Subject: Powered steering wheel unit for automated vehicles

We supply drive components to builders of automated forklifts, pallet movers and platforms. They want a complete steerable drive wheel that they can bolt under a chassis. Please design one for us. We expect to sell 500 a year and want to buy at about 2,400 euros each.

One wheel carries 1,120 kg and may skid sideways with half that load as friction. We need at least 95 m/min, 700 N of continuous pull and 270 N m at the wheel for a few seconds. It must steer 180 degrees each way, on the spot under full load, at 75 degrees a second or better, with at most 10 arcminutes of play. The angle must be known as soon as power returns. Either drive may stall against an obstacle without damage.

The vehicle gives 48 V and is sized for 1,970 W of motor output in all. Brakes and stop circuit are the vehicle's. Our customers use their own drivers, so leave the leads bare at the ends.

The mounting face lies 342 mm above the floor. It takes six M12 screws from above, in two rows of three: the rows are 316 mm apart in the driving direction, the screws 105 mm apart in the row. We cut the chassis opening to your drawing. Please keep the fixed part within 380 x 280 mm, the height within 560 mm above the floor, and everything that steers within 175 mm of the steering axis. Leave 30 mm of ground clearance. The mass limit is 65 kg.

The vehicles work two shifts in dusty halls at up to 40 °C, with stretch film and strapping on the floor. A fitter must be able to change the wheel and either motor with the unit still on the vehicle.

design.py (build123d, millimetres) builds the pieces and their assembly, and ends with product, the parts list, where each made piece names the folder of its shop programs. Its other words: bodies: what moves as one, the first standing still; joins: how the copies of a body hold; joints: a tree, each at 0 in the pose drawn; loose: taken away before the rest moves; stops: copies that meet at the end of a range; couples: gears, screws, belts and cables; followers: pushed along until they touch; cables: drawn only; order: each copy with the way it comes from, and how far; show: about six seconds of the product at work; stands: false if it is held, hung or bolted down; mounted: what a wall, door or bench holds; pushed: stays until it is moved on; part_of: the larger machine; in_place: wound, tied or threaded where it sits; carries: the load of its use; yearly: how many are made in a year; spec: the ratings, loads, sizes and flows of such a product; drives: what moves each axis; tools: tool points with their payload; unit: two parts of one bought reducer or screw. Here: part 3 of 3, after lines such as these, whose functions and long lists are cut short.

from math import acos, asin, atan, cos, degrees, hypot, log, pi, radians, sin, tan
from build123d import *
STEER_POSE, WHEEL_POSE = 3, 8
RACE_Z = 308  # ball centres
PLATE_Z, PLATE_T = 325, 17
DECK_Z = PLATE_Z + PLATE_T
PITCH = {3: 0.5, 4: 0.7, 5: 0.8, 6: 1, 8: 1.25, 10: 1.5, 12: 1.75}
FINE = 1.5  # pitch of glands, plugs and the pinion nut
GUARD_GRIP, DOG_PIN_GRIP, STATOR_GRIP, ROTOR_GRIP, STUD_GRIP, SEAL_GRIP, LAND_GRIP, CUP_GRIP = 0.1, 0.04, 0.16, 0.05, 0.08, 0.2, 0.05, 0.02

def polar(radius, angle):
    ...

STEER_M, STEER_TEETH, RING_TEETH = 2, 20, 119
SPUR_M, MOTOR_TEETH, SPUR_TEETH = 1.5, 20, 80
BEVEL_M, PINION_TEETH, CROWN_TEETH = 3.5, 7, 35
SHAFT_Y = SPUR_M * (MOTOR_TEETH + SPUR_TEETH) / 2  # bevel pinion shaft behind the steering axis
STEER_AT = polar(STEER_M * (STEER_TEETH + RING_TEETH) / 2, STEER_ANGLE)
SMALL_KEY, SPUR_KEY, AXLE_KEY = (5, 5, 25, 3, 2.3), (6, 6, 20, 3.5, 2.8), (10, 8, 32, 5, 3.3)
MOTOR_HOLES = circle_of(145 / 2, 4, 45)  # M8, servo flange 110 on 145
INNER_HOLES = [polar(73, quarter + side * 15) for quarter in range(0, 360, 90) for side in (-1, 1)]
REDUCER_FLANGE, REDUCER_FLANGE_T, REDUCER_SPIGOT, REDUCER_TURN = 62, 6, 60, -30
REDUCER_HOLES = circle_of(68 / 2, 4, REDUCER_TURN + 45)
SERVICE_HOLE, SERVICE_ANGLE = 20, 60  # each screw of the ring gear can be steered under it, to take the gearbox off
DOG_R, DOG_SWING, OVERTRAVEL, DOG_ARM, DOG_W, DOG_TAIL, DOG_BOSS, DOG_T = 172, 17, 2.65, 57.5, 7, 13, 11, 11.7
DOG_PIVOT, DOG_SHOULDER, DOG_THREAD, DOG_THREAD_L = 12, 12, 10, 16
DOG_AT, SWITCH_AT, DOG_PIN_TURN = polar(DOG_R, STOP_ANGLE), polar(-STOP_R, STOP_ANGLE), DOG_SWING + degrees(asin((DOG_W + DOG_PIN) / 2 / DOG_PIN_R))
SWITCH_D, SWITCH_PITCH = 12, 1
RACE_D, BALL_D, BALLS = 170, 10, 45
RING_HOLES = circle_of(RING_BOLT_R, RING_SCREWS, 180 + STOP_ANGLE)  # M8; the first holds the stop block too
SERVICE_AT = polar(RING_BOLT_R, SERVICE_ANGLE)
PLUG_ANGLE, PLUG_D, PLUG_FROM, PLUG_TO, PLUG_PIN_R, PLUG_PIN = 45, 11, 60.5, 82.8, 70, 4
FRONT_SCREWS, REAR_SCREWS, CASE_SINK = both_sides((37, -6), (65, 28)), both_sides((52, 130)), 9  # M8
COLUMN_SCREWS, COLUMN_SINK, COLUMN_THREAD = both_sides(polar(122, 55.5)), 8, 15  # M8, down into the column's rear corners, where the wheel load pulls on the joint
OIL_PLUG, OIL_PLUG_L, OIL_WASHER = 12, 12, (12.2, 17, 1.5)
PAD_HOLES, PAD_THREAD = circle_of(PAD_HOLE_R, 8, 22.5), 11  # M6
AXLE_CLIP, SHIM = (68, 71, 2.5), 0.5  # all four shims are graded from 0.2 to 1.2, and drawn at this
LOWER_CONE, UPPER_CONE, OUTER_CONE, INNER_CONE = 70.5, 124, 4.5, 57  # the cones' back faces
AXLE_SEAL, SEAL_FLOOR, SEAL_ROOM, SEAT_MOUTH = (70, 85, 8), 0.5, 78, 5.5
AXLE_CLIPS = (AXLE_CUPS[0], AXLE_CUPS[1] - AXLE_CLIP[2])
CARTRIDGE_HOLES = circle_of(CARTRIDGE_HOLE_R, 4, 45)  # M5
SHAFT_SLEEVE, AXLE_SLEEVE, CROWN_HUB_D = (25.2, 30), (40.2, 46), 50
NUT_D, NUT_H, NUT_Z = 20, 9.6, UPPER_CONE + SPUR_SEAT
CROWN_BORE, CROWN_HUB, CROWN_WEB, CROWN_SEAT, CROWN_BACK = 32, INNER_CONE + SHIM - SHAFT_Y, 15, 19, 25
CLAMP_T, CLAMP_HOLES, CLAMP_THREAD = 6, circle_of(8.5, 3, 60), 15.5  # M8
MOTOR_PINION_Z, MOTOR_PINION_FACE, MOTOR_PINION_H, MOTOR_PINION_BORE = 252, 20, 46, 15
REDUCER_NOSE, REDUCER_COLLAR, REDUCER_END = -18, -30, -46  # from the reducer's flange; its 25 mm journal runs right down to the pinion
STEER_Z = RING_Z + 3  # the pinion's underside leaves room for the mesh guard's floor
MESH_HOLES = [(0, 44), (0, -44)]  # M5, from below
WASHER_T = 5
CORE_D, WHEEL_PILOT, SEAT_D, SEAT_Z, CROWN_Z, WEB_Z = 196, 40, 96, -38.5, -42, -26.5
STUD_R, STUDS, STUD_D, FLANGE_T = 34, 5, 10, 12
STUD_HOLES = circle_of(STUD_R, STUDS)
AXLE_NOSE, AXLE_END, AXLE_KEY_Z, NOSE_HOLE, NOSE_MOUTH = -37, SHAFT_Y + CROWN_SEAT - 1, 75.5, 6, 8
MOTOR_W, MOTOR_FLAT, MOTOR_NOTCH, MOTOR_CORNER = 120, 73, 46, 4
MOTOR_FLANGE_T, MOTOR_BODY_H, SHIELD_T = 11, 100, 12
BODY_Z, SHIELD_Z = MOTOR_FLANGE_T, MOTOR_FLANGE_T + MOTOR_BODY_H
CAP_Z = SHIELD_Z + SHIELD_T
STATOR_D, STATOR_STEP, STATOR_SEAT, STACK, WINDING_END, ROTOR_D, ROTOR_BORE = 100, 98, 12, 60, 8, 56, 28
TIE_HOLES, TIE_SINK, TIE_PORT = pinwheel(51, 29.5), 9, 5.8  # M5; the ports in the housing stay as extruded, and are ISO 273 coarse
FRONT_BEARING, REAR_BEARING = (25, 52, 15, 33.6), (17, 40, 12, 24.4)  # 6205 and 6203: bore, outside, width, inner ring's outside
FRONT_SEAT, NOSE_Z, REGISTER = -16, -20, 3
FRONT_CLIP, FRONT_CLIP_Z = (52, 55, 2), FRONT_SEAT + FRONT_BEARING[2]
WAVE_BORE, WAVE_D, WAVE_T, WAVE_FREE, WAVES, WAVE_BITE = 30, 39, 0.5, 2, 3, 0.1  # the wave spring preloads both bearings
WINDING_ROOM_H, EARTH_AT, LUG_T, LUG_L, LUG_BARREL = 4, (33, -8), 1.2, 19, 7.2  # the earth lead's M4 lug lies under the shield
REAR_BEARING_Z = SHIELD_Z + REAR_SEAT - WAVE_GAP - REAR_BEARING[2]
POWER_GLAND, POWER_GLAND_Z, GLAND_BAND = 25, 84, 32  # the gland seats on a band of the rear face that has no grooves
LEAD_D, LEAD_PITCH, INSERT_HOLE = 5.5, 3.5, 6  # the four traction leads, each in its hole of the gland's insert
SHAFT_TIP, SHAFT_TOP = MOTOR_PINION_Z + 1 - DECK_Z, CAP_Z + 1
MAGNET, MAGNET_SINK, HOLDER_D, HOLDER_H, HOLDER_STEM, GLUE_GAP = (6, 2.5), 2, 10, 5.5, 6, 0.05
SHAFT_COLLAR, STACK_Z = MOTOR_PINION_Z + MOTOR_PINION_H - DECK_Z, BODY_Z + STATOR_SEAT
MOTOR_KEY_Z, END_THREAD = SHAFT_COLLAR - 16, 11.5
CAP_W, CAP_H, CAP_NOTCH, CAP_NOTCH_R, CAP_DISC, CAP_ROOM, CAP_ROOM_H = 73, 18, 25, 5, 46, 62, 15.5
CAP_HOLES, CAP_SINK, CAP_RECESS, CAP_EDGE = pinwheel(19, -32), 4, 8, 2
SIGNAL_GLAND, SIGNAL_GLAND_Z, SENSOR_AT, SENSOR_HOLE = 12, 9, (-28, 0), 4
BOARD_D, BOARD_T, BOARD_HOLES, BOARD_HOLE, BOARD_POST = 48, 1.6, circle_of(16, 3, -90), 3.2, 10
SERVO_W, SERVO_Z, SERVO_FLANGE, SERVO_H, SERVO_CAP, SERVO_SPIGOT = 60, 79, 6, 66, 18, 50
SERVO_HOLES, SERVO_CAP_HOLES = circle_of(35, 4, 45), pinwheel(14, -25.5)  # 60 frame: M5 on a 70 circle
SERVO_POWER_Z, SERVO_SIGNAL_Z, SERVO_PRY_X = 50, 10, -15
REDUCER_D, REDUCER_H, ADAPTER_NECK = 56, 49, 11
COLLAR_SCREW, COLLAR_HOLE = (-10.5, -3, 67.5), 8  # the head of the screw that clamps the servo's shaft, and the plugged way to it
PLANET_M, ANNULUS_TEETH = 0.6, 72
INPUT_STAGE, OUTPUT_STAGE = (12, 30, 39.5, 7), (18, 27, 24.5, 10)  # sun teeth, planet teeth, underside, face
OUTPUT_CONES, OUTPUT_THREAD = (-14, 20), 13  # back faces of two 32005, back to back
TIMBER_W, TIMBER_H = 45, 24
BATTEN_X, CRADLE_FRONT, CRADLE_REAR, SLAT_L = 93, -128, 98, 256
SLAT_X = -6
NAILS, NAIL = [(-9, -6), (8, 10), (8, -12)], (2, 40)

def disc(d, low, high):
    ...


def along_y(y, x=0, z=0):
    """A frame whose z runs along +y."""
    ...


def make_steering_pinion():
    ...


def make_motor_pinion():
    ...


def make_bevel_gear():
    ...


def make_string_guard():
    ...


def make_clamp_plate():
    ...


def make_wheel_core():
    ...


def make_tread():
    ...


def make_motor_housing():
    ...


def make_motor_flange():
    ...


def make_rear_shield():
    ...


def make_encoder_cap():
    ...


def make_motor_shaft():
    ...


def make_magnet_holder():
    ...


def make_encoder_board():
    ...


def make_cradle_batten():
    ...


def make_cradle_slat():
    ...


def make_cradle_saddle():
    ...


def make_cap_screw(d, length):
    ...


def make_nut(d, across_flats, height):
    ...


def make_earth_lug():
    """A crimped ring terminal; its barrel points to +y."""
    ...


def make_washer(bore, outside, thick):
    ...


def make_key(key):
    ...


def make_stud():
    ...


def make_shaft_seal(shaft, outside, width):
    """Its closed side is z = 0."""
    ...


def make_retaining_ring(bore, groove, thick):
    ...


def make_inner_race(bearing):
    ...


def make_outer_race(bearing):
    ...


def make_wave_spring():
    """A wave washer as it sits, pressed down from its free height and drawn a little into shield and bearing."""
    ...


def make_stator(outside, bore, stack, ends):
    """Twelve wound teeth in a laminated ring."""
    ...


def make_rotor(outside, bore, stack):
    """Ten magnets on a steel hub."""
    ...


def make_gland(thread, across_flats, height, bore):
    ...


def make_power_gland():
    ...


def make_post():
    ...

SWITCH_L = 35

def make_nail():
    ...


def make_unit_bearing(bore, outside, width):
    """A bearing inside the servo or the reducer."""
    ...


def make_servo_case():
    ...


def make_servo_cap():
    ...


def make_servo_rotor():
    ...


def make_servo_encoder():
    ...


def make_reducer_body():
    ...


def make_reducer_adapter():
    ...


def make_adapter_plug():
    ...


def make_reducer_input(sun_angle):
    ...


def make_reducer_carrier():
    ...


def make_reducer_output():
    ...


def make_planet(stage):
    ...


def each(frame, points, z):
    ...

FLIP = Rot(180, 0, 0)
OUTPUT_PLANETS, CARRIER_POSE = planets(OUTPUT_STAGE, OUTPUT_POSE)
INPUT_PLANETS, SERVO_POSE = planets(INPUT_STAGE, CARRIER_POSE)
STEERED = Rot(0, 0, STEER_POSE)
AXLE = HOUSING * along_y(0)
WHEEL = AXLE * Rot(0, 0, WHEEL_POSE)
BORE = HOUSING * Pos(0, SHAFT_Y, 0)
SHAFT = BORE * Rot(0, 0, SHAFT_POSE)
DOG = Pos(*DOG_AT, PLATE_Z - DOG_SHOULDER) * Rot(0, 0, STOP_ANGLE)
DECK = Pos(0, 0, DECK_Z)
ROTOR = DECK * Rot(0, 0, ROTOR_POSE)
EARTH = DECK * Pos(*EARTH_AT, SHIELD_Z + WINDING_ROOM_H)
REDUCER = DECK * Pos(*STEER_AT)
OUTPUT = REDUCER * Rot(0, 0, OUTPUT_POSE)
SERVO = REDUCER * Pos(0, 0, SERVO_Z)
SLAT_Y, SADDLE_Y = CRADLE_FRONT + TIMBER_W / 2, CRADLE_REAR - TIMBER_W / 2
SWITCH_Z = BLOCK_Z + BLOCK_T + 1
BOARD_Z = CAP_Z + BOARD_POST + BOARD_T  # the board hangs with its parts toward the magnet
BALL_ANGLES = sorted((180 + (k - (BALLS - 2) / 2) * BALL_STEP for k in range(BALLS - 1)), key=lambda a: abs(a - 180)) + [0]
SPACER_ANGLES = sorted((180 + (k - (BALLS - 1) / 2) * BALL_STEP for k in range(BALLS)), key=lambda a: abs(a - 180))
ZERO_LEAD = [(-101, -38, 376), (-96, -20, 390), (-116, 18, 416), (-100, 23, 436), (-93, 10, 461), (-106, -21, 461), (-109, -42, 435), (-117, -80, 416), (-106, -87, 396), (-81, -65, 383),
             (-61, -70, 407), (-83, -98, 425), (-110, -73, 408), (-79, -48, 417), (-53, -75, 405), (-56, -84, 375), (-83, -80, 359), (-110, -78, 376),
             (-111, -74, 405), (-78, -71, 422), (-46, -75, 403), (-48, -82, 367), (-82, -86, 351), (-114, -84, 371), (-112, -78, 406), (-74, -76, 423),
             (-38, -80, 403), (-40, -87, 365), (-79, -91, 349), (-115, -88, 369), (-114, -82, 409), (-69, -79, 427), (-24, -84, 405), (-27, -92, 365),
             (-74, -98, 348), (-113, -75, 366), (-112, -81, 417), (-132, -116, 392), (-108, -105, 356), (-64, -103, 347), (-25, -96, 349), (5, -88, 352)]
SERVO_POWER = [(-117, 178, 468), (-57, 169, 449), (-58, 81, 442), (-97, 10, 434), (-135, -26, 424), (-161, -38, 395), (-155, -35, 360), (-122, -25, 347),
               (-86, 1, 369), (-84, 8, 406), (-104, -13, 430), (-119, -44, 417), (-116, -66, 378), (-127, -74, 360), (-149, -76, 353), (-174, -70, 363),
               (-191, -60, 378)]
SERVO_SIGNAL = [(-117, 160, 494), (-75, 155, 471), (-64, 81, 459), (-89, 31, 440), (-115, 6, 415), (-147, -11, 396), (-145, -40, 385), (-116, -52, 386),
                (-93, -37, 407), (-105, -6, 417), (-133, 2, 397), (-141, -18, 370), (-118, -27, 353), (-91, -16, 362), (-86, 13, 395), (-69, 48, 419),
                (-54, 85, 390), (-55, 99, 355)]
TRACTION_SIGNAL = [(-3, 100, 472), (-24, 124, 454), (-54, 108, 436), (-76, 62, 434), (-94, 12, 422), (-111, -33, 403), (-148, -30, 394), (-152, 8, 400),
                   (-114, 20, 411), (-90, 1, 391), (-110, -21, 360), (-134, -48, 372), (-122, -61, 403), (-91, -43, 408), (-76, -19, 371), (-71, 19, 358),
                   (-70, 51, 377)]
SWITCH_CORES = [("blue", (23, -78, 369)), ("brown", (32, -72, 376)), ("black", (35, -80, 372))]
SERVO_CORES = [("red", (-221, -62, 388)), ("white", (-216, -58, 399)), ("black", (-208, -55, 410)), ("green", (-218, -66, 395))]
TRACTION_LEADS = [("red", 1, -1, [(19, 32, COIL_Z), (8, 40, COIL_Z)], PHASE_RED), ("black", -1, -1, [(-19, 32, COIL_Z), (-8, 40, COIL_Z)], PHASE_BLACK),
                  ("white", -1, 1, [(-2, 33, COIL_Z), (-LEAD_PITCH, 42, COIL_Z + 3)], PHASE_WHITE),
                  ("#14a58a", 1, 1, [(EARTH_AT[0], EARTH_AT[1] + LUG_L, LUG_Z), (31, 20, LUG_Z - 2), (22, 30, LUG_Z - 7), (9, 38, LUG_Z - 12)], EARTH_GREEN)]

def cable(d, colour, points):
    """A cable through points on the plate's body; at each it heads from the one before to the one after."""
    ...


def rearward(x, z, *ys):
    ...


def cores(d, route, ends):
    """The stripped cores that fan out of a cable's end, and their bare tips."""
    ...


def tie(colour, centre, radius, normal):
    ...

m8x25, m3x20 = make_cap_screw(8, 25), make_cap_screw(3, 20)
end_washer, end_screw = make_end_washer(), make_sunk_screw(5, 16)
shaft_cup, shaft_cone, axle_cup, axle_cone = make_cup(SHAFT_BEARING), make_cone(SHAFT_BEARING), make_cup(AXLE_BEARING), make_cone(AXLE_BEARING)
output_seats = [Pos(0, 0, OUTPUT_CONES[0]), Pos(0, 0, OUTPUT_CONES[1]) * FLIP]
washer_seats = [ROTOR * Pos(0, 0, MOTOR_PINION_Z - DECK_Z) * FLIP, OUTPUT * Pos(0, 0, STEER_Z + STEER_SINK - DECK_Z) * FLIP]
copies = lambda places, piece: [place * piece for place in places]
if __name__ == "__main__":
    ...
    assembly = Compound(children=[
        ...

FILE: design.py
        WHEEL * Pos(0, 0, INNER_CONE) * make_washer(AXLE_SLEEVE[0], CROWN_HUB_D, SHIM),  # Bevel gear shim-1
        *copies([AXLE * Pos(0, 0, y) for y in AXLE_CLIPS], make_retaining_ring(*AXLE_CLIP)),  # Axle retaining ring
        AXLE * Pos(0, 0, SEAL_FLOOR - AXLE_SEAL[2]) * make_shaft_seal(*AXLE_SEAL),  # Axle seal-1
        AXLE * make_string_guard(),  # String guard-1
        WHEEL * Pos(CROWN_BORE / 2 - AXLE_KEY[3], 0, AXLE_KEY_Z) * make_key(AXLE_KEY),  # Axle key-1
        WHEEL * Pos(0, 0, SHAFT_Y) * make_bevel_gear(),  # Bevel gear-1
        WHEEL * Pos(0, 0, SHAFT_Y + CROWN_SEAT) * make_clamp_plate(),  # Clamp plate-1
        *copies(each(WHEEL, CLAMP_HOLES, SHAFT_Y + CROWN_SEAT + CLAMP_T), make_cap_screw(8, 20)),  # Clamp screw
        WHEEL * make_wheel_core(),  # Wheel core-1
        WHEEL * make_tread(),  # Tread-1
        *copies(each(WHEEL, STUD_HOLES, WEB_Z + FLANGE_T), make_stud()),  # Wheel stud
        *copies(each(WHEEL, STUD_HOLES, SEAT_Z - 2.5), make_washer(10.5, 23, 2.5)),  # Wheel washer
        *copies([place * FLIP * Rot(0, 0, 30) for place in each(WHEEL, STUD_HOLES, SEAT_Z - 2.5)], make_nut(STUD_D, 16, 8.4)),  # Wheel nut
        DECK * make_motor_flange(),  # Motor flange-1
        *copies(each(DECK, MOTOR_HOLES, MOTOR_FLANGE_T), m8x25),  # Motor screw
        DECK * Pos(0, 0, BODY_Z) * make_motor_housing(),  # Motor housing-1
        DECK * Pos(0, 0, STACK_Z) * make_stator(STATOR_D + STATOR_GRIP, ROTOR_D + 1.4, STACK, WINDING_END),  # Traction stator-1
        DECK * along_y(MOTOR_W / 2, z=BODY_Z + POWER_GLAND_Z) * make_power_gland(),  # Power gland-1
        DECK * Pos(0, 0, SHIELD_Z) * make_rear_shield(),  # Rear shield-1
        EARTH * make_earth_lug(),  # Earth lug-1
        EARTH * Pos(0, 0, -LUG_T) * FLIP * make_cap_screw(4, 8),  # Earth screw-1
        *copies(each(DECK, TIE_HOLES, CAP_Z - TIE_SINK), make_cap_screw(5, 110)),  # Tie screw
        ROTOR * make_motor_shaft(),  # Motor shaft-1
        ROTOR * Pos(0, 0, STACK_Z) * make_rotor(ROTOR_D, ROTOR_BORE, STACK),  # Traction rotor-1
        DECK * Pos(0, 0, FRONT_SEAT) * make_outer_race(FRONT_BEARING),  # Front bearing outer-1
        ROTOR * Pos(0, 0, FRONT_SEAT) * make_inner_race(FRONT_BEARING),  # Front bearing inner-1
        DECK * Pos(0, 0, FRONT_CLIP_Z) * make_retaining_ring(*FRONT_CLIP),  # Front retaining ring-1
        DECK * Pos(0, 0, REAR_BEARING_Z) * make_outer_race(REAR_BEARING),  # Rear bearing outer-1
        ROTOR * Pos(0, 0, REAR_BEARING_Z) * make_inner_race(REAR_BEARING),  # Rear bearing inner-1
        DECK * Pos(0, 0, REAR_BEARING_Z + REAR_BEARING[2]) * make_wave_spring(),  # Wave spring-1
        ROTOR * Pos(0, 0, SHAFT_TOP) * make_magnet_holder(),  # Magnet holder-1
        ROTOR * Pos(0, 0, SHAFT_TOP + HOLDER_H - MAGNET_SINK) * disc(MAGNET[0], 0, MAGNET[1]),  # Encoder magnet-1
        *copies(each(DECK, BOARD_HOLES, CAP_Z), make_post()),  # Board post
        DECK * Pos(0, 0, BOARD_Z) * Rot(0, 180, 0) * make_encoder_board(),  # Encoder board-1
        *copies(each(DECK, BOARD_HOLES, BOARD_Z), make_cap_screw(3, 6)),  # Board screw
        DECK * Pos(0, 0, CAP_Z) * make_encoder_cap(),  # Encoder cap-1
        *copies(each(DECK, CAP_HOLES, CAP_Z + CAP_H - CAP_SINK), m3x20),  # Cap screw
        DECK * along_y(CAP_W / 2, z=CAP_Z + SIGNAL_GLAND_Z) * make_gland(SIGNAL_GLAND, 15, 22, 6.5),  # Signal gland-1
        ROTOR * Pos(0, 0, MOTOR_PINION_Z - DECK_Z) * make_motor_pinion(),  # Motor pinion-1
        ROTOR * Pos(MOTOR_PINION_BORE / 2 - SMALL_KEY[3], 0, MOTOR_KEY_Z) * make_key(SMALL_KEY),  # Pinion key-1
        *copies(washer_seats, end_washer),  # End washer
        *copies([seat * Pos(0, 0, WASHER_T) for seat in washer_seats], end_screw),  # End screw
        OUTPUT * Pos(0, 0, STEER_Z - DECK_Z) * make_steering_pinion(),  # Steering pinion-1
        REDUCER * make_reducer_body(),  # Reducer body-1
        *copies(each(REDUCER, REDUCER_HOLES, REDUCER_FLANGE_T), make_cap_screw(5, 16)),  # Reducer screw
        REDUCER * Pos(0, 0, REDUCER_H) * make_reducer_adapter(),  # Reducer adapter-1
        *copies([REDUCER * seat for seat in output_seats], shaft_cup),  # Reducer output cup
        *copies([OUTPUT * seat for seat in output_seats], shaft_cone),  # Reducer output bearing
        REDUCER * Pos(0, 0, REDUCER_H + 2) * make_unit_bearing(20, 32, 7),  # Reducer input bearing-1
        OUTPUT * make_reducer_output(),  # Reducer output-1
        *copies([REDUCER * place for place in OUTPUT_PLANETS], make_planet(OUTPUT_STAGE)),  # Output planet
        REDUCER * Rot(0, 0, CARRIER_POSE) * make_reducer_carrier(),  # Reducer carrier-1
        *copies([REDUCER * place for place in INPUT_PLANETS], make_planet(INPUT_STAGE)),  # Input planet
        REDUCER * make_reducer_input(SERVO_POSE),  # Reducer input-1
        REDUCER * Pos(COLLAR_SCREW) * Rot(90, 0, 0) * make_cap_screw(4, 12),  # Collar screw-1
        REDUCER * Pos(COLLAR_SCREW[0], -SERVO_W / 2, COLLAR_SCREW[2]) * Rot(90, 0, 0) * make_adapter_plug(),  # Adapter plug-1
        SERVO * make_servo_case(),  # Servo case-1
        *copies(each(SERVO, SERVO_HOLES, SERVO_FLANGE), make_cap_screw(5, 16)),  # Servo screw
        SERVO * Pos(0, 0, 16) * make_stator(52, 29, 30, 5),  # Servo stator-1
        SERVO * make_servo_rotor(),  # Servo rotor-1
        SERVO * make_unit_bearing(15, 32, 9),  # Servo front bearing-1
        SERVO * Pos(0, 0, 55) * make_unit_bearing(10, 26, 8),  # Servo rear bearing-1
        SERVO * Pos(0, 0, SERVO_H) * make_servo_encoder(),  # Servo encoder-1
        SERVO * Pos(0, 0, SERVO_H) * make_servo_cap(),  # Servo cap-1
        *copies(each(SERVO, SERVO_CAP_HOLES, SERVO_H + SERVO_CAP - CAP_SINK), m3x20),  # Servo cap screw
        *copies([STEERED * Pos(x, (CRADLE_FRONT + CRADLE_REAR) / 2) * Rot(0, 0, 90) for x in (-BATTEN_X, BATTEN_X)], make_cradle_batten()),  # Cradle batten
        STEERED * Pos(SLAT_X, SLAT_Y, TIMBER_H) * make_cradle_slat(),  # Cradle slat-1
        STEERED * Pos(0, SADDLE_Y, TIMBER_H) * make_cradle_saddle(),  # Cradle saddle-1
        *copies(each(STEERED, [(x + u, y + v) for y in (SLAT_Y, SADDLE_Y) for x in (-BATTEN_X, BATTEN_X) for u, v in NAILS], 2 * TIMBER_H), make_nail()),  # Nail
    ])


# ======== Product

def all_of(name, count):
    return [f"{name}-{k + 1}" for k in range(count)]


def ones(*names):
    return [f"{name}-1" for name in names]


def made(name, material, finish, **more):
    return {name: {"folder": name.lower().replace(" ", "_"), "material": material, "finish": finish, **more}}


def bought(name, sold_as, finish="blackened steel", **more):
    return {name: {"bought": sold_as, "finish": finish, **more}}


def locked(name, size, **more):
    return bought(name, f"{size} with locking patch", **more)


def thread(male, d, pitch, low, high, at=(0, 0)):
    return {"male": male, "d": d, "pitch": pitch, "from": [*at, high], "to": [*at, low]}


def spot(place):
    return list(place.position)


def way(place, *direction):
    return list((place * Pos(*direction)).position - place.position)


def put(names, side, travel):
    return {"put": names if isinstance(names, list) else [names], "from": side, "travel": travel}


def hinge(name, on, place, **more):
    return {"name": name, "type": "hinge", "on": on, "moves": name, "at": spot(place), "axis": way(place, 0, 0, 1), **more}


def filled(name, angle):
    """A ball or spacer goes in through the plug's hole and is pushed along the race."""
    step = {"put": [name], "path": [[*polar(-35, PLUG_ANGLE), 0], [0, 0, -30]]}
    return {**step, "turn": {"at": [0, 0, RACE_Z], "axis": UP, "angle": -angle if angle <= 180 else 360 - angle}} if angle else step


UP, DOWN, FRONT, BACK = [0, 0, 1], [0, 0, -1], way(STEERED, 0, -1, 0), way(STEERED, 0, 1, 0)
S355, CRMO, CASE_STEEL, C45, IRON, ALU = "structural steel S355", "alloy steel 42CrMo4", "case-hardening steel 16MnCr5", "steel C45", "cast iron", "aluminium 6061-T6"
BLACK, OXIDE, ANODISED = "black paint", "blackened steel", "black anodised"
SERVO_UNIT = "servo motor 60 frame 48 V 400 W 1.27 Nm 3000 rpm with multi-turn absolute encoder"
REDUCER_UNIT = "planetary steering reducer 60 frame 35:1, 50 Nm, 150 Nm at most, long pilot with two tapered roller bearings, 7 kN radial at most, backlash 12 arcmin at most, spline 6x18x22"
MOTOR_KIT = "frameless motor 100 x 60, 48 V 1570 W 5 Nm 3000 rpm with thermistor"
SERVO_PARTS = ones("Servo case", "Servo stator", "Servo rotor", "Servo front bearing", "Servo rear bearing", "Servo encoder", "Servo cap")
REDUCER_PARTS = [*ones("Reducer body", "Reducer adapter", "Reducer input bearing", "Reducer output", "Reducer carrier", "Reducer input"),
                 *all_of("Reducer output bearing", 2), *all_of("Reducer output cup", 2), *all_of("Output planet", 3), *all_of("Input planet", 3)]
RACE_FILL = sorted([*zip(all_of("Ball", BALLS), BALL_ANGLES), *zip(all_of("Ball spacer", BALLS - 2) + all_of("Closing spacer", 2), SPACER_ANGLES)], key=lambda item: abs(item[1] - 180))
PLANET_BODIES = [(f"{kind.lower()} planet {k + 1}", f"{kind} planet-{k + 1}", on, REDUCER * place, stage)
                 for kind, on, places, stage in (("Output", "steering pinion", OUTPUT_PLANETS, OUTPUT_STAGE), ("Input", "carrier", INPUT_PLANETS, INPUT_STAGE)) for k, place in enumerate(places)]
STEER_RATIO = RING_TEETH / STEER_TEETH * (1 + ANNULUS_TEETH / INPUT_STAGE[0]) * (1 + ANNULUS_TEETH / OUTPUT_STAGE[0])
WHEEL_RATIO = SPUR_TEETH / MOTOR_TEETH * CROWN_TEETH / PINION_TEETH
MOTOR_RPM, SERVO_NM, MOTOR_NM, OVERLOAD, WHEEL_LOAD, GRIP = 3000, 1.27, 5, 3, 1120, 0.5
STEER_NM, WHEEL_NM = 0.85 * SERVO_NM * STEER_RATIO, 0.9 * MOTOR_NM * WHEEL_RATIO  # the gearing is 85% and 90% efficient

product = {
    "name": "AGV steering drive wheel unit",
    "yearly": 500,
    "pieces": {
        **made("Mounting plate", S355, BLACK, threads=[thread(False, SWITCH_D, SWITCH_PITCH, 0, PLATE_T, SWITCH_AT), thread(False, SERVICE_HOLE, FINE, 0, PLATE_T, SERVICE_AT)]),
        **made("Inner ring", CRMO, OXIDE), **made("Ring gear", CRMO, OXIDE), **made("Loading plug", CRMO, OXIDE),
        **made("Stop block", CRMO, OXIDE), **made("Stop dog", CRMO, OXIDE), **made("Mesh guard", ALU, ANODISED), **made("Steering pinion", CASE_STEEL, OXIDE), **made("End washer", C45, OXIDE),
        **made("Gear cover", IRON, BLACK), **made("Gear housing", IRON, BLACK), **made("Axle cover", IRON, BLACK),
        **made("Motor pinion", CASE_STEEL, "steel"), **made("Spur gear", CASE_STEEL, "steel"), **made("Bevel pinion shaft", CASE_STEEL, "steel"), **made("Bevel gear", CASE_STEEL, "steel"),
        **made("Shaft cone spacer", C45, "steel"), **made("Axle cone spacer", C45, "steel"), **made("Pinion cartridge", C45, "steel"), **made("Shaft shim", "steel DC01", "steel"),
        **made("Axle", CRMO, OXIDE), **made("Seal ring", CASE_STEEL, OXIDE), **made("Clamp plate", C45, "steel"), **made("String guard", S355, OXIDE),
        # The tread is polyurethane of 93 Shore A, bonded to the blasted and primed rim; it is pressed and cured on the core instead of poured
        **made("Wheel core", "ductile iron", BLACK), **made("Tread", "rubber PU", "#d2601e plastic"),
        **made("Motor flange", ALU, ANODISED), **made("Motor housing", "aluminium 6063-T6", ANODISED), **made("Rear shield", ALU, ANODISED), **made("Encoder cap", ALU, ANODISED),
        **made("Motor shaft", CRMO, "steel"), **made("Magnet holder", ALU, "aluminium"), **made("Encoder board", "FR4", "green plastic"),
        **made("Cradle batten", "pine", "pine"), **made("Cradle slat", "pine", "pine"), **made("Cradle saddle", "pine", "pine"),
        **locked("Inner ring screw", "ISO4762 M8x16"), **locked("Ring gear screw", "ISO4762 M8x25"), **locked("Motor screw", "ISO4762 M8x25"), **locked("Block screw", "ISO10642 M8x35"),
        **locked("Long cover screw", "ISO4762 M8x45"), **locked("Short cover screw", "ISO4762 M8x35"), **locked("Axle cover screw", "ISO4762 M6x16"), **locked("Clamp screw", "ISO4762 M8x20"),
        **locked("Tie screw", "ISO4762 M5x110"), **locked("Board screw", "ISO4762 M3x6"), **locked("Cap screw", "ISO4762 M3x20"), **bought("Servo cap screw", "ISO4762 M3x20"),
        **locked("End screw", "ISO10642 M5x16"), **locked("Reducer screw", "ISO4762 M5x16"), **locked("Servo screw", "ISO4762 M5x16"), **bought("Collar screw", "ISO4762 M4x12"),
        **bought("Wheel nut", "ISO4032 M10"), **bought("Switch nut", "ISO4035 M12x1"),
        **bought("Pinion nut", "self-locking bearing nut GUK M20x1.5", "zinc steel", material="steel", threads=[thread(False, NUT_D, FINE, 0, NUT_H)]),
        **locked("Cartridge screw", "ISO4762 M5x12"), **locked("Guard screw", "ISO4762 M5x40"), **locked("Earth screw", "ISO4762 M4x8"), **bought("Earth lug", "crimp ring terminal 8 mm2 for M4", "copper", material="copper"),
        **bought("Service plug", "blanking plug M20x1.5", "black plastic", material="PA6", threads=[thread(True, SERVICE_HOLE, FINE, -10, 0)]),
        **bought("Adapter plug", "push-in blanking plug 8 mm", "aluminium", material=ALU),
        **bought("Wheel washer", "conical spring washer DIN 6796 10", material="spring steel"),
        **bought("Wheel stud", "knurled wheel stud M10 x 38, 10.9", material="steel", threads=[thread(True, STUD_D, PITCH[STUD_D], -38, -20)]),
        **bought("Plug pin", "slotted spring pin ISO 8752 4x24", material="spring steel"), **bought("Grease pin", "slotted spring pin ISO 8752 4x12", material="spring steel"),
        **bought("Dowel", "ISO2338 8x24", "steel"), **bought("Dog pin", "hardened dowel pin ISO 8734 12x28", "steel", material="bearing steel 100Cr6"),
        **locked("Dog screw", "shoulder screw ISO 7379 12 x 12 M10", threads=[thread(True, DOG_THREAD, PITCH[DOG_THREAD], -DOG_THREAD_L, 0)]),
        **bought("Pinion key", "parallel key DIN 6885 A 5x5x25, high-tensile", "steel", material=CRMO), **bought("Spur gear key", "parallel key DIN 6885 A 6x6x20", "steel"), **bought("Axle key", "parallel key DIN 6885 A 10x8x32", "steel"),
        **bought("Ball", "BALL 10", "chrome"), **bought("Ball spacer", "slewing bearing spacer for 10 mm balls", "white plastic", material="PA6"),
        **bought("Closing spacer", "slewing bearing closing spacer for 10 mm balls", "white plastic", material="PA6"),
        **bought("Race seal", "slewing bearing lip seal 164 x 172 NBR", "black rubber", material="rubber NBR"),
        **bought("Input seal", "radial shaft seal 42x55x7 NBR", "black rubber", material="rubber NBR"), **bought("Axle seal", "radial shaft seal 70x85x8 NBR", "black rubber", material="rubber NBR"),
        **bought("Cover O-ring", "ORING 126x2.5", "black rubber", material="rubber NBR"), **bought("Copper washer", "copper sealing washer DIN 7603 12x17", "copper", material="copper"),
        **bought("Vent O-ring", "ORING 12x2", "black rubber", material="rubber NBR"),
        **bought("Oil plug", "magnetic screw plug DIN 908 M12x1.5", "zinc steel", threads=[thread(True, OIL_PLUG, FINE, -OIL_PLUG_L, 0)]),
        **bought("Grease nipple", "grease nipple DIN 71412 A M6", "zinc steel", threads=[thread(True, 6, PITCH[6], -6, 0)]),
        **bought("Breather", "sintered breather plug M8", "brass", threads=[thread(True, 8, PITCH[8], -6, 0)]),
        **bought("Shaft bearing cup", "tapered roller bearing 32005, cup", "steel", grams=42), **bought("Shaft bearing cone", "tapered roller bearing 32005, cone", "steel", grams=70),
        **bought("Axle bearing cup", "tapered roller bearing 32008, cup", "steel", grams=95), **bought("Axle bearing cone", "tapered roller bearing 32008, cone", "steel", grams=180),
        **bought("Shaft cone shim", "shim ring 25x30x0.5", "steel"), **bought("Axle cone shim", "shim ring 40x46x0.5", "steel"), **bought("Bevel gear shim", "shim ring DIN 988 40x50x0.5", "steel"),
        **bought("Axle retaining ring", "inverted-lug circlip JV 68x2.5", material="spring steel", flexible=True),
        # the motor's two bearings are shielded and greased for life
        **bought("Front bearing outer", "BEARING 6205", "steel"), **bought("Front bearing inner", "BEARING 6205", "steel"),
        **bought("Front retaining ring", "circlip DIN 472 52x2", material="spring steel", flexible=True),
        **bought("Rear bearing outer", "BEARING 6203", "steel"), **bought("Rear bearing inner", "BEARING 6203", "steel"),
        **bought("Wave spring", f"wave spring washer {WAVE_BORE}x{WAVE_D}x{WAVE_T} for 6203, {WAVES} waves, free height {WAVE_FREE}", "steel", material="spring steel", flexible=True),
        **bought("Traction stator", MOTOR_KIT, "copper", grams=2500), **bought("Traction rotor", MOTOR_KIT, "steel", grams=820),
        **bought("Encoder magnet", "MAGNET 6x2.5", "chrome"),
        **bought("Board post", "hexagon spacer M3 x 10 male-female", "brass", material="brass", threads=[thread(True, 3, PITCH[3], -4, 0), thread(False, 3, PITCH[3], 2, BOARD_POST)]),
        **bought("Power gland", "cable gland M25x1.5 with insert 4 x 6 mm", "black plastic", material="PA6", grams=20, threads=[thread(True, POWER_GLAND, FINE, -8, 0)]),
        **bought("Signal gland", "GLAND M12", "black plastic"),
        **bought("Zero switch", "inductive proximity switch M12x1 24 V PNP 2 mm, short body", "black plastic", grams=20, threads=[thread(True, SWITCH_D, SWITCH_PITCH, 0, SWITCH_L - 3)]),
        **bought("Servo case", SERVO_UNIT, BLACK, grams=290, threads=[thread(False, 3, PITCH[3], SERVO_H - 8, SERVO_H, at) for at in SERVO_CAP_HOLES]),
        **bought("Servo cap", SERVO_UNIT, BLACK, grams=70), **bought("Servo stator", SERVO_UNIT, "copper", grams=430), **bought("Servo rotor", SERVO_UNIT, "steel", grams=240),
        **bought("Servo front bearing", SERVO_UNIT, "steel", grams=30), **bought("Servo rear bearing", SERVO_UNIT, "steel", grams=19), **bought("Servo encoder", SERVO_UNIT, "green plastic", grams=15),
        **bought("Reducer body", REDUCER_UNIT, OXIDE, grams=620),
        **bought("Reducer adapter", REDUCER_UNIT, "aluminium", grams=170, threads=[thread(False, 5, PITCH[5], SERVO_Z - REDUCER_H - 12, SERVO_Z - REDUCER_H, at) for at in SERVO_HOLES]),
        **bought("Reducer output", REDUCER_UNIT, "steel", grams=263, threads=[thread(False, 5, PITCH[5], REDUCER_END + OUTPUT_THREAD, REDUCER_END)]),
        **bought("Reducer carrier", REDUCER_UNIT, "steel", grams=48),
        **bought("Reducer input", REDUCER_UNIT, "steel", grams=75,
                 threads=[{"male": False, "d": 4, "pitch": PITCH[4], "from": [COLLAR_SCREW[0], 0.5, COLLAR_SCREW[2]], "to": [COLLAR_SCREW[0], 11, COLLAR_SCREW[2]]}]),
        **bought("Output planet", REDUCER_UNIT, "steel", grams=14), **bought("Input planet", REDUCER_UNIT, "steel", grams=12),
        **bought("Reducer output bearing", REDUCER_UNIT, "steel", grams=70), **bought("Reducer output cup", REDUCER_UNIT, "steel", grams=42), **bought("Reducer input bearing", REDUCER_UNIT, "steel", grams=18),
        **bought("Nail", "wire nail 2 x 40", "steel"),
    },
    "bodies": {
        "frame": ["Mounting plate-1"],
        "steering": [*ones("Ring gear", "Stop block", "Block screw", "Gear cover", "Input seal", "Vent O-ring", "Breather", "Gear housing", "Axle cover", "Cover O-ring", "Shaft shim", "Pinion cartridge",
                           "Axle seal", "String guard"), *all_of("Cartridge screw", len(CARTRIDGE_HOLES)), *all_of("Axle retaining ring", 2),
                     *all_of("Ring gear screw", len(RING_HOLES) - 1), *all_of("Long cover screw", len(FRONT_SCREWS)), *all_of("Short cover screw", len(REAR_SCREWS + COLUMN_SCREWS)), *all_of("Dowel", 2),
                     *all_of("Axle cover screw", len(PAD_HOLES)), *all_of("Copper washer", 2), *all_of("Oil plug", 2), *all_of("Shaft bearing cup", 2), *all_of("Axle bearing cup", 2)],
        "wheel": [*ones("Axle", "Seal ring", "Axle cone spacer", "Axle cone shim", "Bevel gear shim", "Axle key", "Bevel gear", "Clamp plate", "Wheel core", "Tread"), *all_of("Axle bearing cone", 2), *all_of("Clamp screw", 3),
                  *all_of("Wheel stud", STUDS), *all_of("Wheel washer", STUDS), *all_of("Wheel nut", STUDS)],
        "pinion shaft": [*ones("Bevel pinion shaft", "Shaft cone spacer", "Shaft cone shim", "Spur gear key", "Spur gear", "Pinion nut"), *all_of("Shaft bearing cone", 2)],
        "traction rotor": ones("Motor shaft", "Traction rotor", "Front bearing inner", "Rear bearing inner", "Magnet holder", "Encoder magnet", "Motor pinion", "Pinion key", "End washer", "End screw"),
        "steering pinion": ["Reducer output-1", "Steering pinion-1", "End washer-2", "End screw-2", *all_of("Reducer output bearing", 2)],
        "carrier": ["Reducer carrier-1"],
        "servo rotor": ones("Servo rotor", "Reducer input", "Collar screw"),
        **{body: [copy] for body, copy, *_ in PLANET_BODIES},
        "dog": ["Stop dog-1"],
        "cradle": [*all_of("Cradle batten", 2), *ones("Cradle slat", "Cradle saddle"), *all_of("Nail", 4 * len(NAILS))],
    },
    # Liquid sealant closes the joint of housing and gear cover, and the motor pinion's bore; it is no join and isn't drawn
    "joins": [
        ["Plug pin-1", "Inner ring-1", "press"], ["Grease pin-1", "Inner ring-1", "press"], ["Tread-1", "Wheel core-1", "overmould"], ["String guard-1", "Gear housing-1", "press"],
        ["Input seal-1", "Gear cover-1", "press"], ["Axle seal-1", "Gear housing-1", "press"], ["Traction stator-1", "Motor housing-1", "press"], ["Traction rotor-1", "Motor shaft-1", "press"],
        ["Front bearing inner-1", "Motor shaft-1", "press"], ["Rear bearing inner-1", "Motor shaft-1", "press"],
        ["Seal ring-1", "Axle-1", "press"], ["Axle bearing cone-2", "Axle-1", "press"], ["Shaft bearing cone-1", "Bevel pinion shaft-1", "press"], ["Adapter plug-1", "Reducer adapter-1", "press"],
        ["Steering pinion-1", "Reducer output-1", "press"],
        ["Magnet holder-1", "Motor shaft-1", "glue"], ["Encoder magnet-1", "Magnet holder-1", "glue"], ["Servo rotor-1", "Reducer input-1", "clamp"],
        *[[copy, on, "press"] for name, count, on in (("Dowel", 2, "Gear housing-1"), ("Dog pin", 2, "Mounting plate-1"), ("Wheel stud", STUDS, "Axle-1"),
                                                      ("Shaft bearing cup", 2, "Pinion cartridge-1"), ("Axle bearing cup", 2, "Gear housing-1")) for copy in all_of(name, count)],
    ],
    "joints": [
        {"name": "cradle", "type": "slide", "on": "frame", "moves": "cradle", "at": [0, 0, TIMBER_H], "axis": DOWN, "range": [0, 80], "loose": True},
        hinge("steering", "frame", Pos(0, 0, RACE_Z), range=[-180 - STEER_POSE, 180 - STEER_POSE]),
        hinge("wheel", "steering", AXLE),
        hinge("pinion shaft", "steering", BORE * Pos(0, 0, LOWER_CONE)),
        hinge("traction rotor", "steering", DECK),  # its bearings are the frame's; it lies on the steering axis and is counted from the gearbox that it meshes with
        hinge("steering pinion", "frame", REDUCER),
        hinge("carrier", "frame", REDUCER * Pos(0, 0, OUTPUT_STAGE[2])),
        hinge("servo rotor", "frame", SERVO),
        *[hinge(body, on, place * Pos(0, 0, stage[2])) for body, _, on, place, stage in PLANET_BODIES],
        hinge("dog", "frame", DOG, range=[-DOG_SWING, DOG_SWING]),
    ],
    "couples": [
        {"follows": "pinion shaft", "drive": "wheel", "ratio": -CROWN_TEETH / PINION_TEETH, "between": ones("Bevel pinion shaft", "Bevel gear")},
        {"follows": "traction rotor", "drive": "pinion shaft", "ratio": -SPUR_TEETH / MOTOR_TEETH, "between": ones("Motor pinion", "Spur gear")},
        {"follows": "steering pinion", "drive": "steering", "ratio": -RING_TEETH / STEER_TEETH, "between": ones("Steering pinion", "Ring gear")},
        {"follows": "carrier", "drive": "steering pinion", "ratio": 1 + ANNULUS_TEETH / OUTPUT_STAGE[0], "between": ones("Reducer carrier", "Reducer output"), "unit": True},
        {"follows": "servo rotor", "drive": "carrier", "ratio": 1 + ANNULUS_TEETH / INPUT_STAGE[0], "between": ones("Reducer input", "Reducer carrier"), "unit": True},
        *[{"follows": body, "drive": on, "ratio": -ANNULUS_TEETH / stage[1], "between": [copy, "Reducer body-1"], "unit": True} for body, copy, on, _, stage in PLANET_BODIES],
    ],
    "followers": [{"joint": "dog", "between": ones("Stop dog", "Stop block"), "pushed": True}],
    "stops": [{"joint": "dog", "at": end, "between": ["Stop dog-1", pin]} for end, pin in zip((-DOG_SWING, DOG_SWING), all_of("Dog pin", 2))],
    "drives": [  # peaks last seconds: a stalled steering drive puts 113 Nm and 6 kN on the reducer's shaft, and 12 kN on its lower bearing, which bears 32
        {"joint": "steering", "by": ones("Servo stator", "Servo rotor"), "rated": round(STEER_NM), "peak": round(OVERLOAD * STEER_NM),
         "speed": round(6 * MOTOR_RPM / STEER_RATIO), "brake": False},
        {"joint": "wheel", "by": ones("Traction stator", "Traction rotor"), "rated": round(WHEEL_NM), "peak": round(OVERLOAD * WHEEL_NM),
         "speed": round(6 * MOTOR_RPM / WHEEL_RATIO), "brake": False, "with": "steering"},
    ],

    # Supply: the vehicle's 48 V battery, through its fuse and two servo drivers; they are not part of this unit.
    # Stop: the vehicle's two-channel circuit has the drivers brake both motors to rest, then takes their torque off and lets the vehicle's own spring-applied brakes fall in, as they do when power fails.
    # Traction motor: 48 V, 40 A (120 A peak), by the red, white and black 8 mm2 leads; the green one earths its case at the lug. Its encoder: 5 V, 0.2 A from that driver, by the black signal cable, which also carries the thermistor's two cores from the board.
    # Steering servo: 48 V, 11 A (33 A peak), by the black 4 x 1.5 mm2 cable. Its encoder: 5 V, 0.1 A from that driver, by the second black signal cable.
    # Zero switch: 24 V, 15 mA from the steering driver's home input, by the grey three-core cable. The servo's encoder counts its turns, so the switch only sets the zero. This unit has no brake and no fan.
    "cables": [
        *[cable(LEAD_D, colour, inside + rearward(x * LEAD_PITCH, DECK_Z + BODY_Z + POWER_GLAND_Z + z * LEAD_PITCH, 50, 66, 89, 97) + route) for colour, x, z, inside, route in TRACTION_LEADS],
        cable(6, "black", rearward(0, DECK_Z + CAP_Z + SIGNAL_GLAND_Z, BOARD_D / 2, 42, 59, 68) + TRACTION_SIGNAL),
        cable(1.5, "white", [(SENSOR_AT[0] + x, 0, DECK_Z + z) for x, z in ((-8, STACK_Z + STACK + WINDING_END), (-6, SHIELD_Z - 12), (0, SHIELD_Z), (0, CAP_Z), (1.2, CAP_Z + 5.5), (5.5, CAP_Z + 8))]),
        cable(7.5, "black", rearward(STEER_AT[0], DECK_Z + SERVO_Z + SERVO_POWER_Z, *(STEER_AT[1] + y for y in (23.5, 36, 46))) + SERVO_POWER),
        cable(6, "black", rearward(STEER_AT[0], DECK_Z + SERVO_Z + SERVO_H + SERVO_SIGNAL_Z, *(STEER_AT[1] + y for y in (15, 35, 45))) + SERVO_SIGNAL),
        cable(4, "#a9b0b6", [(*SWITCH_AT, SWITCH_Z + SWITCH_L + z) for z in (0, 8)] + ZERO_LEAD),
        *cores(1.3, ZERO_LEAD, SWITCH_CORES), *cores(2.6, SERVO_POWER, SERVO_CORES),
        tie("blue", (-113, -78, 409), 13, (0.5, 0, 1)), tie("black", (134, -15, 372), 18, (0.2, -1, -0.2)), tie("black", (-90, 15, 426), 14, (0.6, 1, 0.3)),
        cable(2.4, "black", [(-164, -42, 399), (-190, -72, 382), (-202, -74, 356), (-204, -66, 335), (-188, -45, 327), (-174, -10, 326)]),  # a tie that hangs loose
        cable(1.8, "black", [(186, -74, 352), (198, -80, 356), (203, -92, 345), (198, -100, 333), (165, -130, 321), (153, -130, 326)]),  # and one round the traction leads
        cable(7, "black", [(-204, -67, 339), (-204, -66, 332)]), cable(5, "black", [(196, -79, 357), (200, -82, 353)]), cable(1.8, "blue", [(-124, -78, 413), (-123, -78, 421)]),  # their heads, and a tail
        cable(8.5, "white", [SERVO_POWER[-1], (-203, -57, 387)]),  # the power cable's inner wrap
    ],
    "order": [
        {"put": ["Gear housing-1"]},
        put("Axle retaining ring-1", FRONT, 60), put("Axle retaining ring-2", BACK, 90), put("Axle bearing cup-1", BACK, 90),
        *[put(name, FRONT, 60) for name in ("Axle bearing cup-2", "Axle seal-1", "String guard-1")],
        {"group": "axle", "steps": [{"put": ["Axle-1"]}, *[put(names, BACK, 150) for names in (all_of("Wheel stud", STUDS), "Seal ring-1", "Axle bearing cone-2")], put("Axle key-1", way(WHEEL, 1, 0, 0), 50)]},
        put("@axle", FRONT, 130), *[put(name, BACK, 100) for name in ones("Axle cone spacer", "Axle cone shim", "Axle bearing cone", "Bevel gear shim")],
        {"group": "cartridge", "steps": [{"put": ["Pinion cartridge-1"]}, put("Shaft bearing cup-1", DOWN, 30), put("Shaft bearing cup-2", UP, 40)]},
        {"group": "pinion", "steps": [{"put": ["Bevel pinion shaft-1"]},
                                      *[put(name, UP, 110) for name in (*ones("Shaft bearing cone", "Shaft cone spacer", "Shaft cone shim"), "@cartridge", "Shaft bearing cone-2")],
                                      {"put": ["Spur gear key-1"], "path": [way(SHAFT, 5, 0, 0), [0, 0, 50]]}, put("Spur gear-1", UP, 60), put("Pinion nut-1", UP, 30)]},
        put("Shaft shim-1", UP, 30), put("@pinion", UP, 110), put(all_of("Cartridge screw", len(CARTRIDGE_HOLES)), UP, 50),
        put("Bevel gear-1", BACK, 110), put("Clamp plate-1", BACK, 70), put(all_of("Clamp screw", 3), BACK, 80),
        {"group": "axle cover", "steps": [{"put": ["Axle cover-1"]}, put("Cover O-ring-1", FRONT, 20), put("Copper washer-1", BACK, 20), put("Oil plug-1", BACK, 20)]},
        put("@axle cover", BACK, 70), put(all_of("Axle cover screw", len(PAD_HOLES)), BACK, 70),
        put(all_of("Dowel", 2), UP, 50), put("Gear cover-1", UP, 50), put([*all_of("Long cover screw", len(FRONT_SCREWS)), *all_of("Short cover screw", len(REAR_SCREWS + COLUMN_SCREWS))], UP, 70),
        put(ones("Input seal", "Vent O-ring"), UP, 30), put("Copper washer-2", BACK, 20), put("Oil plug-2", BACK, 20),
        {"group": "slewing ring", "steps": [{"put": ["Inner ring-1"]}, put("Race seal-1", DOWN, 20), put("Race seal-2", UP, 20), put("Ring gear-1", DOWN, 50),
                                            *[filled(name, angle) for name, angle in RACE_FILL],
                                            {"put": ["Loading plug-1"], "path": [[*polar(-35, PLUG_ANGLE), 0], [0, 0, -30]]}, put(ones("Plug pin", "Grease pin"), UP, 40)]},
        put("@slewing ring", UP, 40), put(ones("Stop block", "Breather"), UP, 30), put(["Block screw-1", *all_of("Ring gear screw", len(RING_HOLES) - 1)], UP, 60),
        {"group": "plate", "steps": [{"put": ["Mounting plate-1"]}, put(all_of("Dog pin", 2), DOWN, 30), put("Stop dog-1", DOWN, 30), put("Dog screw-1", DOWN, 40),
                                     put("Mesh guard-1", DOWN, 50), put(all_of("Guard screw", len(MESH_HOLES)), DOWN, 60)]},
        put("@plate", UP, 60), put([*all_of("Inner ring screw", len(INNER_HOLES)), *ones("Grease nipple", "Service plug", "Zero switch")], UP, 50), put("Switch nut-1", UP, 40),
        {"group": "reducer", "steps": [{"put": REDUCER_PARTS}, put("Steering pinion-1", DOWN, 40), put("End washer-2", DOWN, 20), put("End screw-2", DOWN, 30)]},
        put("@reducer", UP, 90), *[{"put": [name], "path": [[0, 0, 20], [x / 4, y / 4, 0], [0, 0, 70]]} for name, (x, y) in zip(all_of("Reducer screw", 4), REDUCER_HOLES)],
        put(SERVO_PARTS, UP, 40), put(all_of("Servo screw", 4), UP, 110), put(all_of("Servo cap screw", 4), UP, 30), put("Collar screw-1", [0, -1, 0], 50), put("Adapter plug-1", [0, -1, 0], 20),
        {"group": "rotor", "steps": [{"put": ["Motor shaft-1"]}, put("Traction rotor-1", UP, 120), put(ones("Rear bearing outer", "Rear bearing inner"), UP, 40), put("Magnet holder-1", UP, 10),
                                     put("Encoder magnet-1", UP, 10)]},
        {"group": "stator", "steps": [{"put": ["Motor housing-1"]}, put("Traction stator-1", UP, 110), put("Power gland-1", [0, 1, 0], 20)]},
        {"group": "shield", "steps": [{"put": ["Rear shield-1"]}, put("Earth lug-1", DOWN, 20), put("Earth screw-1", DOWN, 20)]},
        {"group": "motor", "steps": [{"put": ["Motor flange-1"]}, put(ones("Front bearing outer", "Front bearing inner"), UP, 40), put("Front retaining ring-1", UP, 30),
                                     put("@rotor", UP, 120), put("@stator", UP, 130), put("Wave spring-1", UP, 20), put("@shield", UP, 40), put(all_of("Tie screw", 4), UP, 130),
                                     put(all_of("Board post", 3), UP, 20), put("Encoder board-1", UP, 20), put(all_of("Board screw", 3), UP, 20), put("Encoder cap-1", UP, 30), put(all_of("Cap screw", 4), UP, 30),
                                     put("Signal gland-1", [0, 1, 0], 40), put("Pinion key-1", way(ROTOR, 1, 0, 0), 80), put("Motor pinion-1", DOWN, 60), put("End washer-1", DOWN, 20), put("End screw-1", DOWN, 30)]},
        put("@motor", UP, 270), put(all_of("Motor screw", 4), UP, 160),
        {"group": "wheel", "steps": [{"put": ["Wheel core-1"]}, {"put": ["Tread-1"], "in_place": "poured"}]},
        put("@wheel", FRONT, 170), put(all_of("Wheel washer", STUDS), FRONT, 30), put(all_of("Wheel nut", STUDS), FRONT, 30),
        {"group": "cradle", "steps": [{"put": ["Cradle slat-1"]}, put(all_of("Cradle batten", 2), DOWN, 30), put("Cradle saddle-1", UP, 30), put(all_of("Nail", 4 * len(NAILS)), UP, 50)]},
        put("@cradle", DOWN, 80),
    ],
    "show": [{"move": {"cradle": 80}, "seconds": 0.7}, {"move": {"wheel": 360}, "seconds": 1.2}, {"move": {"steering": 90, "wheel": 630}, "seconds": 1.3},
             {"move": {"steering": -90, "wheel": 1080}, "seconds": 2.2}, {"move": {"steering": 0, "wheel": 1440}, "seconds": 1.3}],
    # The mesh guard keeps fingers from being drawn in at the steering pinion; the rest of the ring's teeth lies open
    "stands": False, "mounted": ["Mounting plate-1"], "part_of": "automated guided vehicle",
    "carries": [{"on": ["Tread-1"], "newtons": round(9.81 * WHEEL_LOAD), "way": UP}],
    "tools": [{"on": "Mounting plate-1", "at": [0, 0, DECK_Z], "payload_kg": WHEEL_LOAD}],
    "spec": {"grams": 58000, "volts": 48, "watts": 1970,
             "loads": [{"joint": "wheel", "newton_metres": round(OVERLOAD * WHEEL_NM)}, {"joint": "steering", "newton_metres": round(OVERLOAD * STEER_NM)},
                       {"on": "Tread-1", "newtons": round(GRIP * 9.81 * WHEEL_LOAD), "way": FRONT, "at": [0, 0, 0]}]},  # both drives stalled, and a sideways skid
}
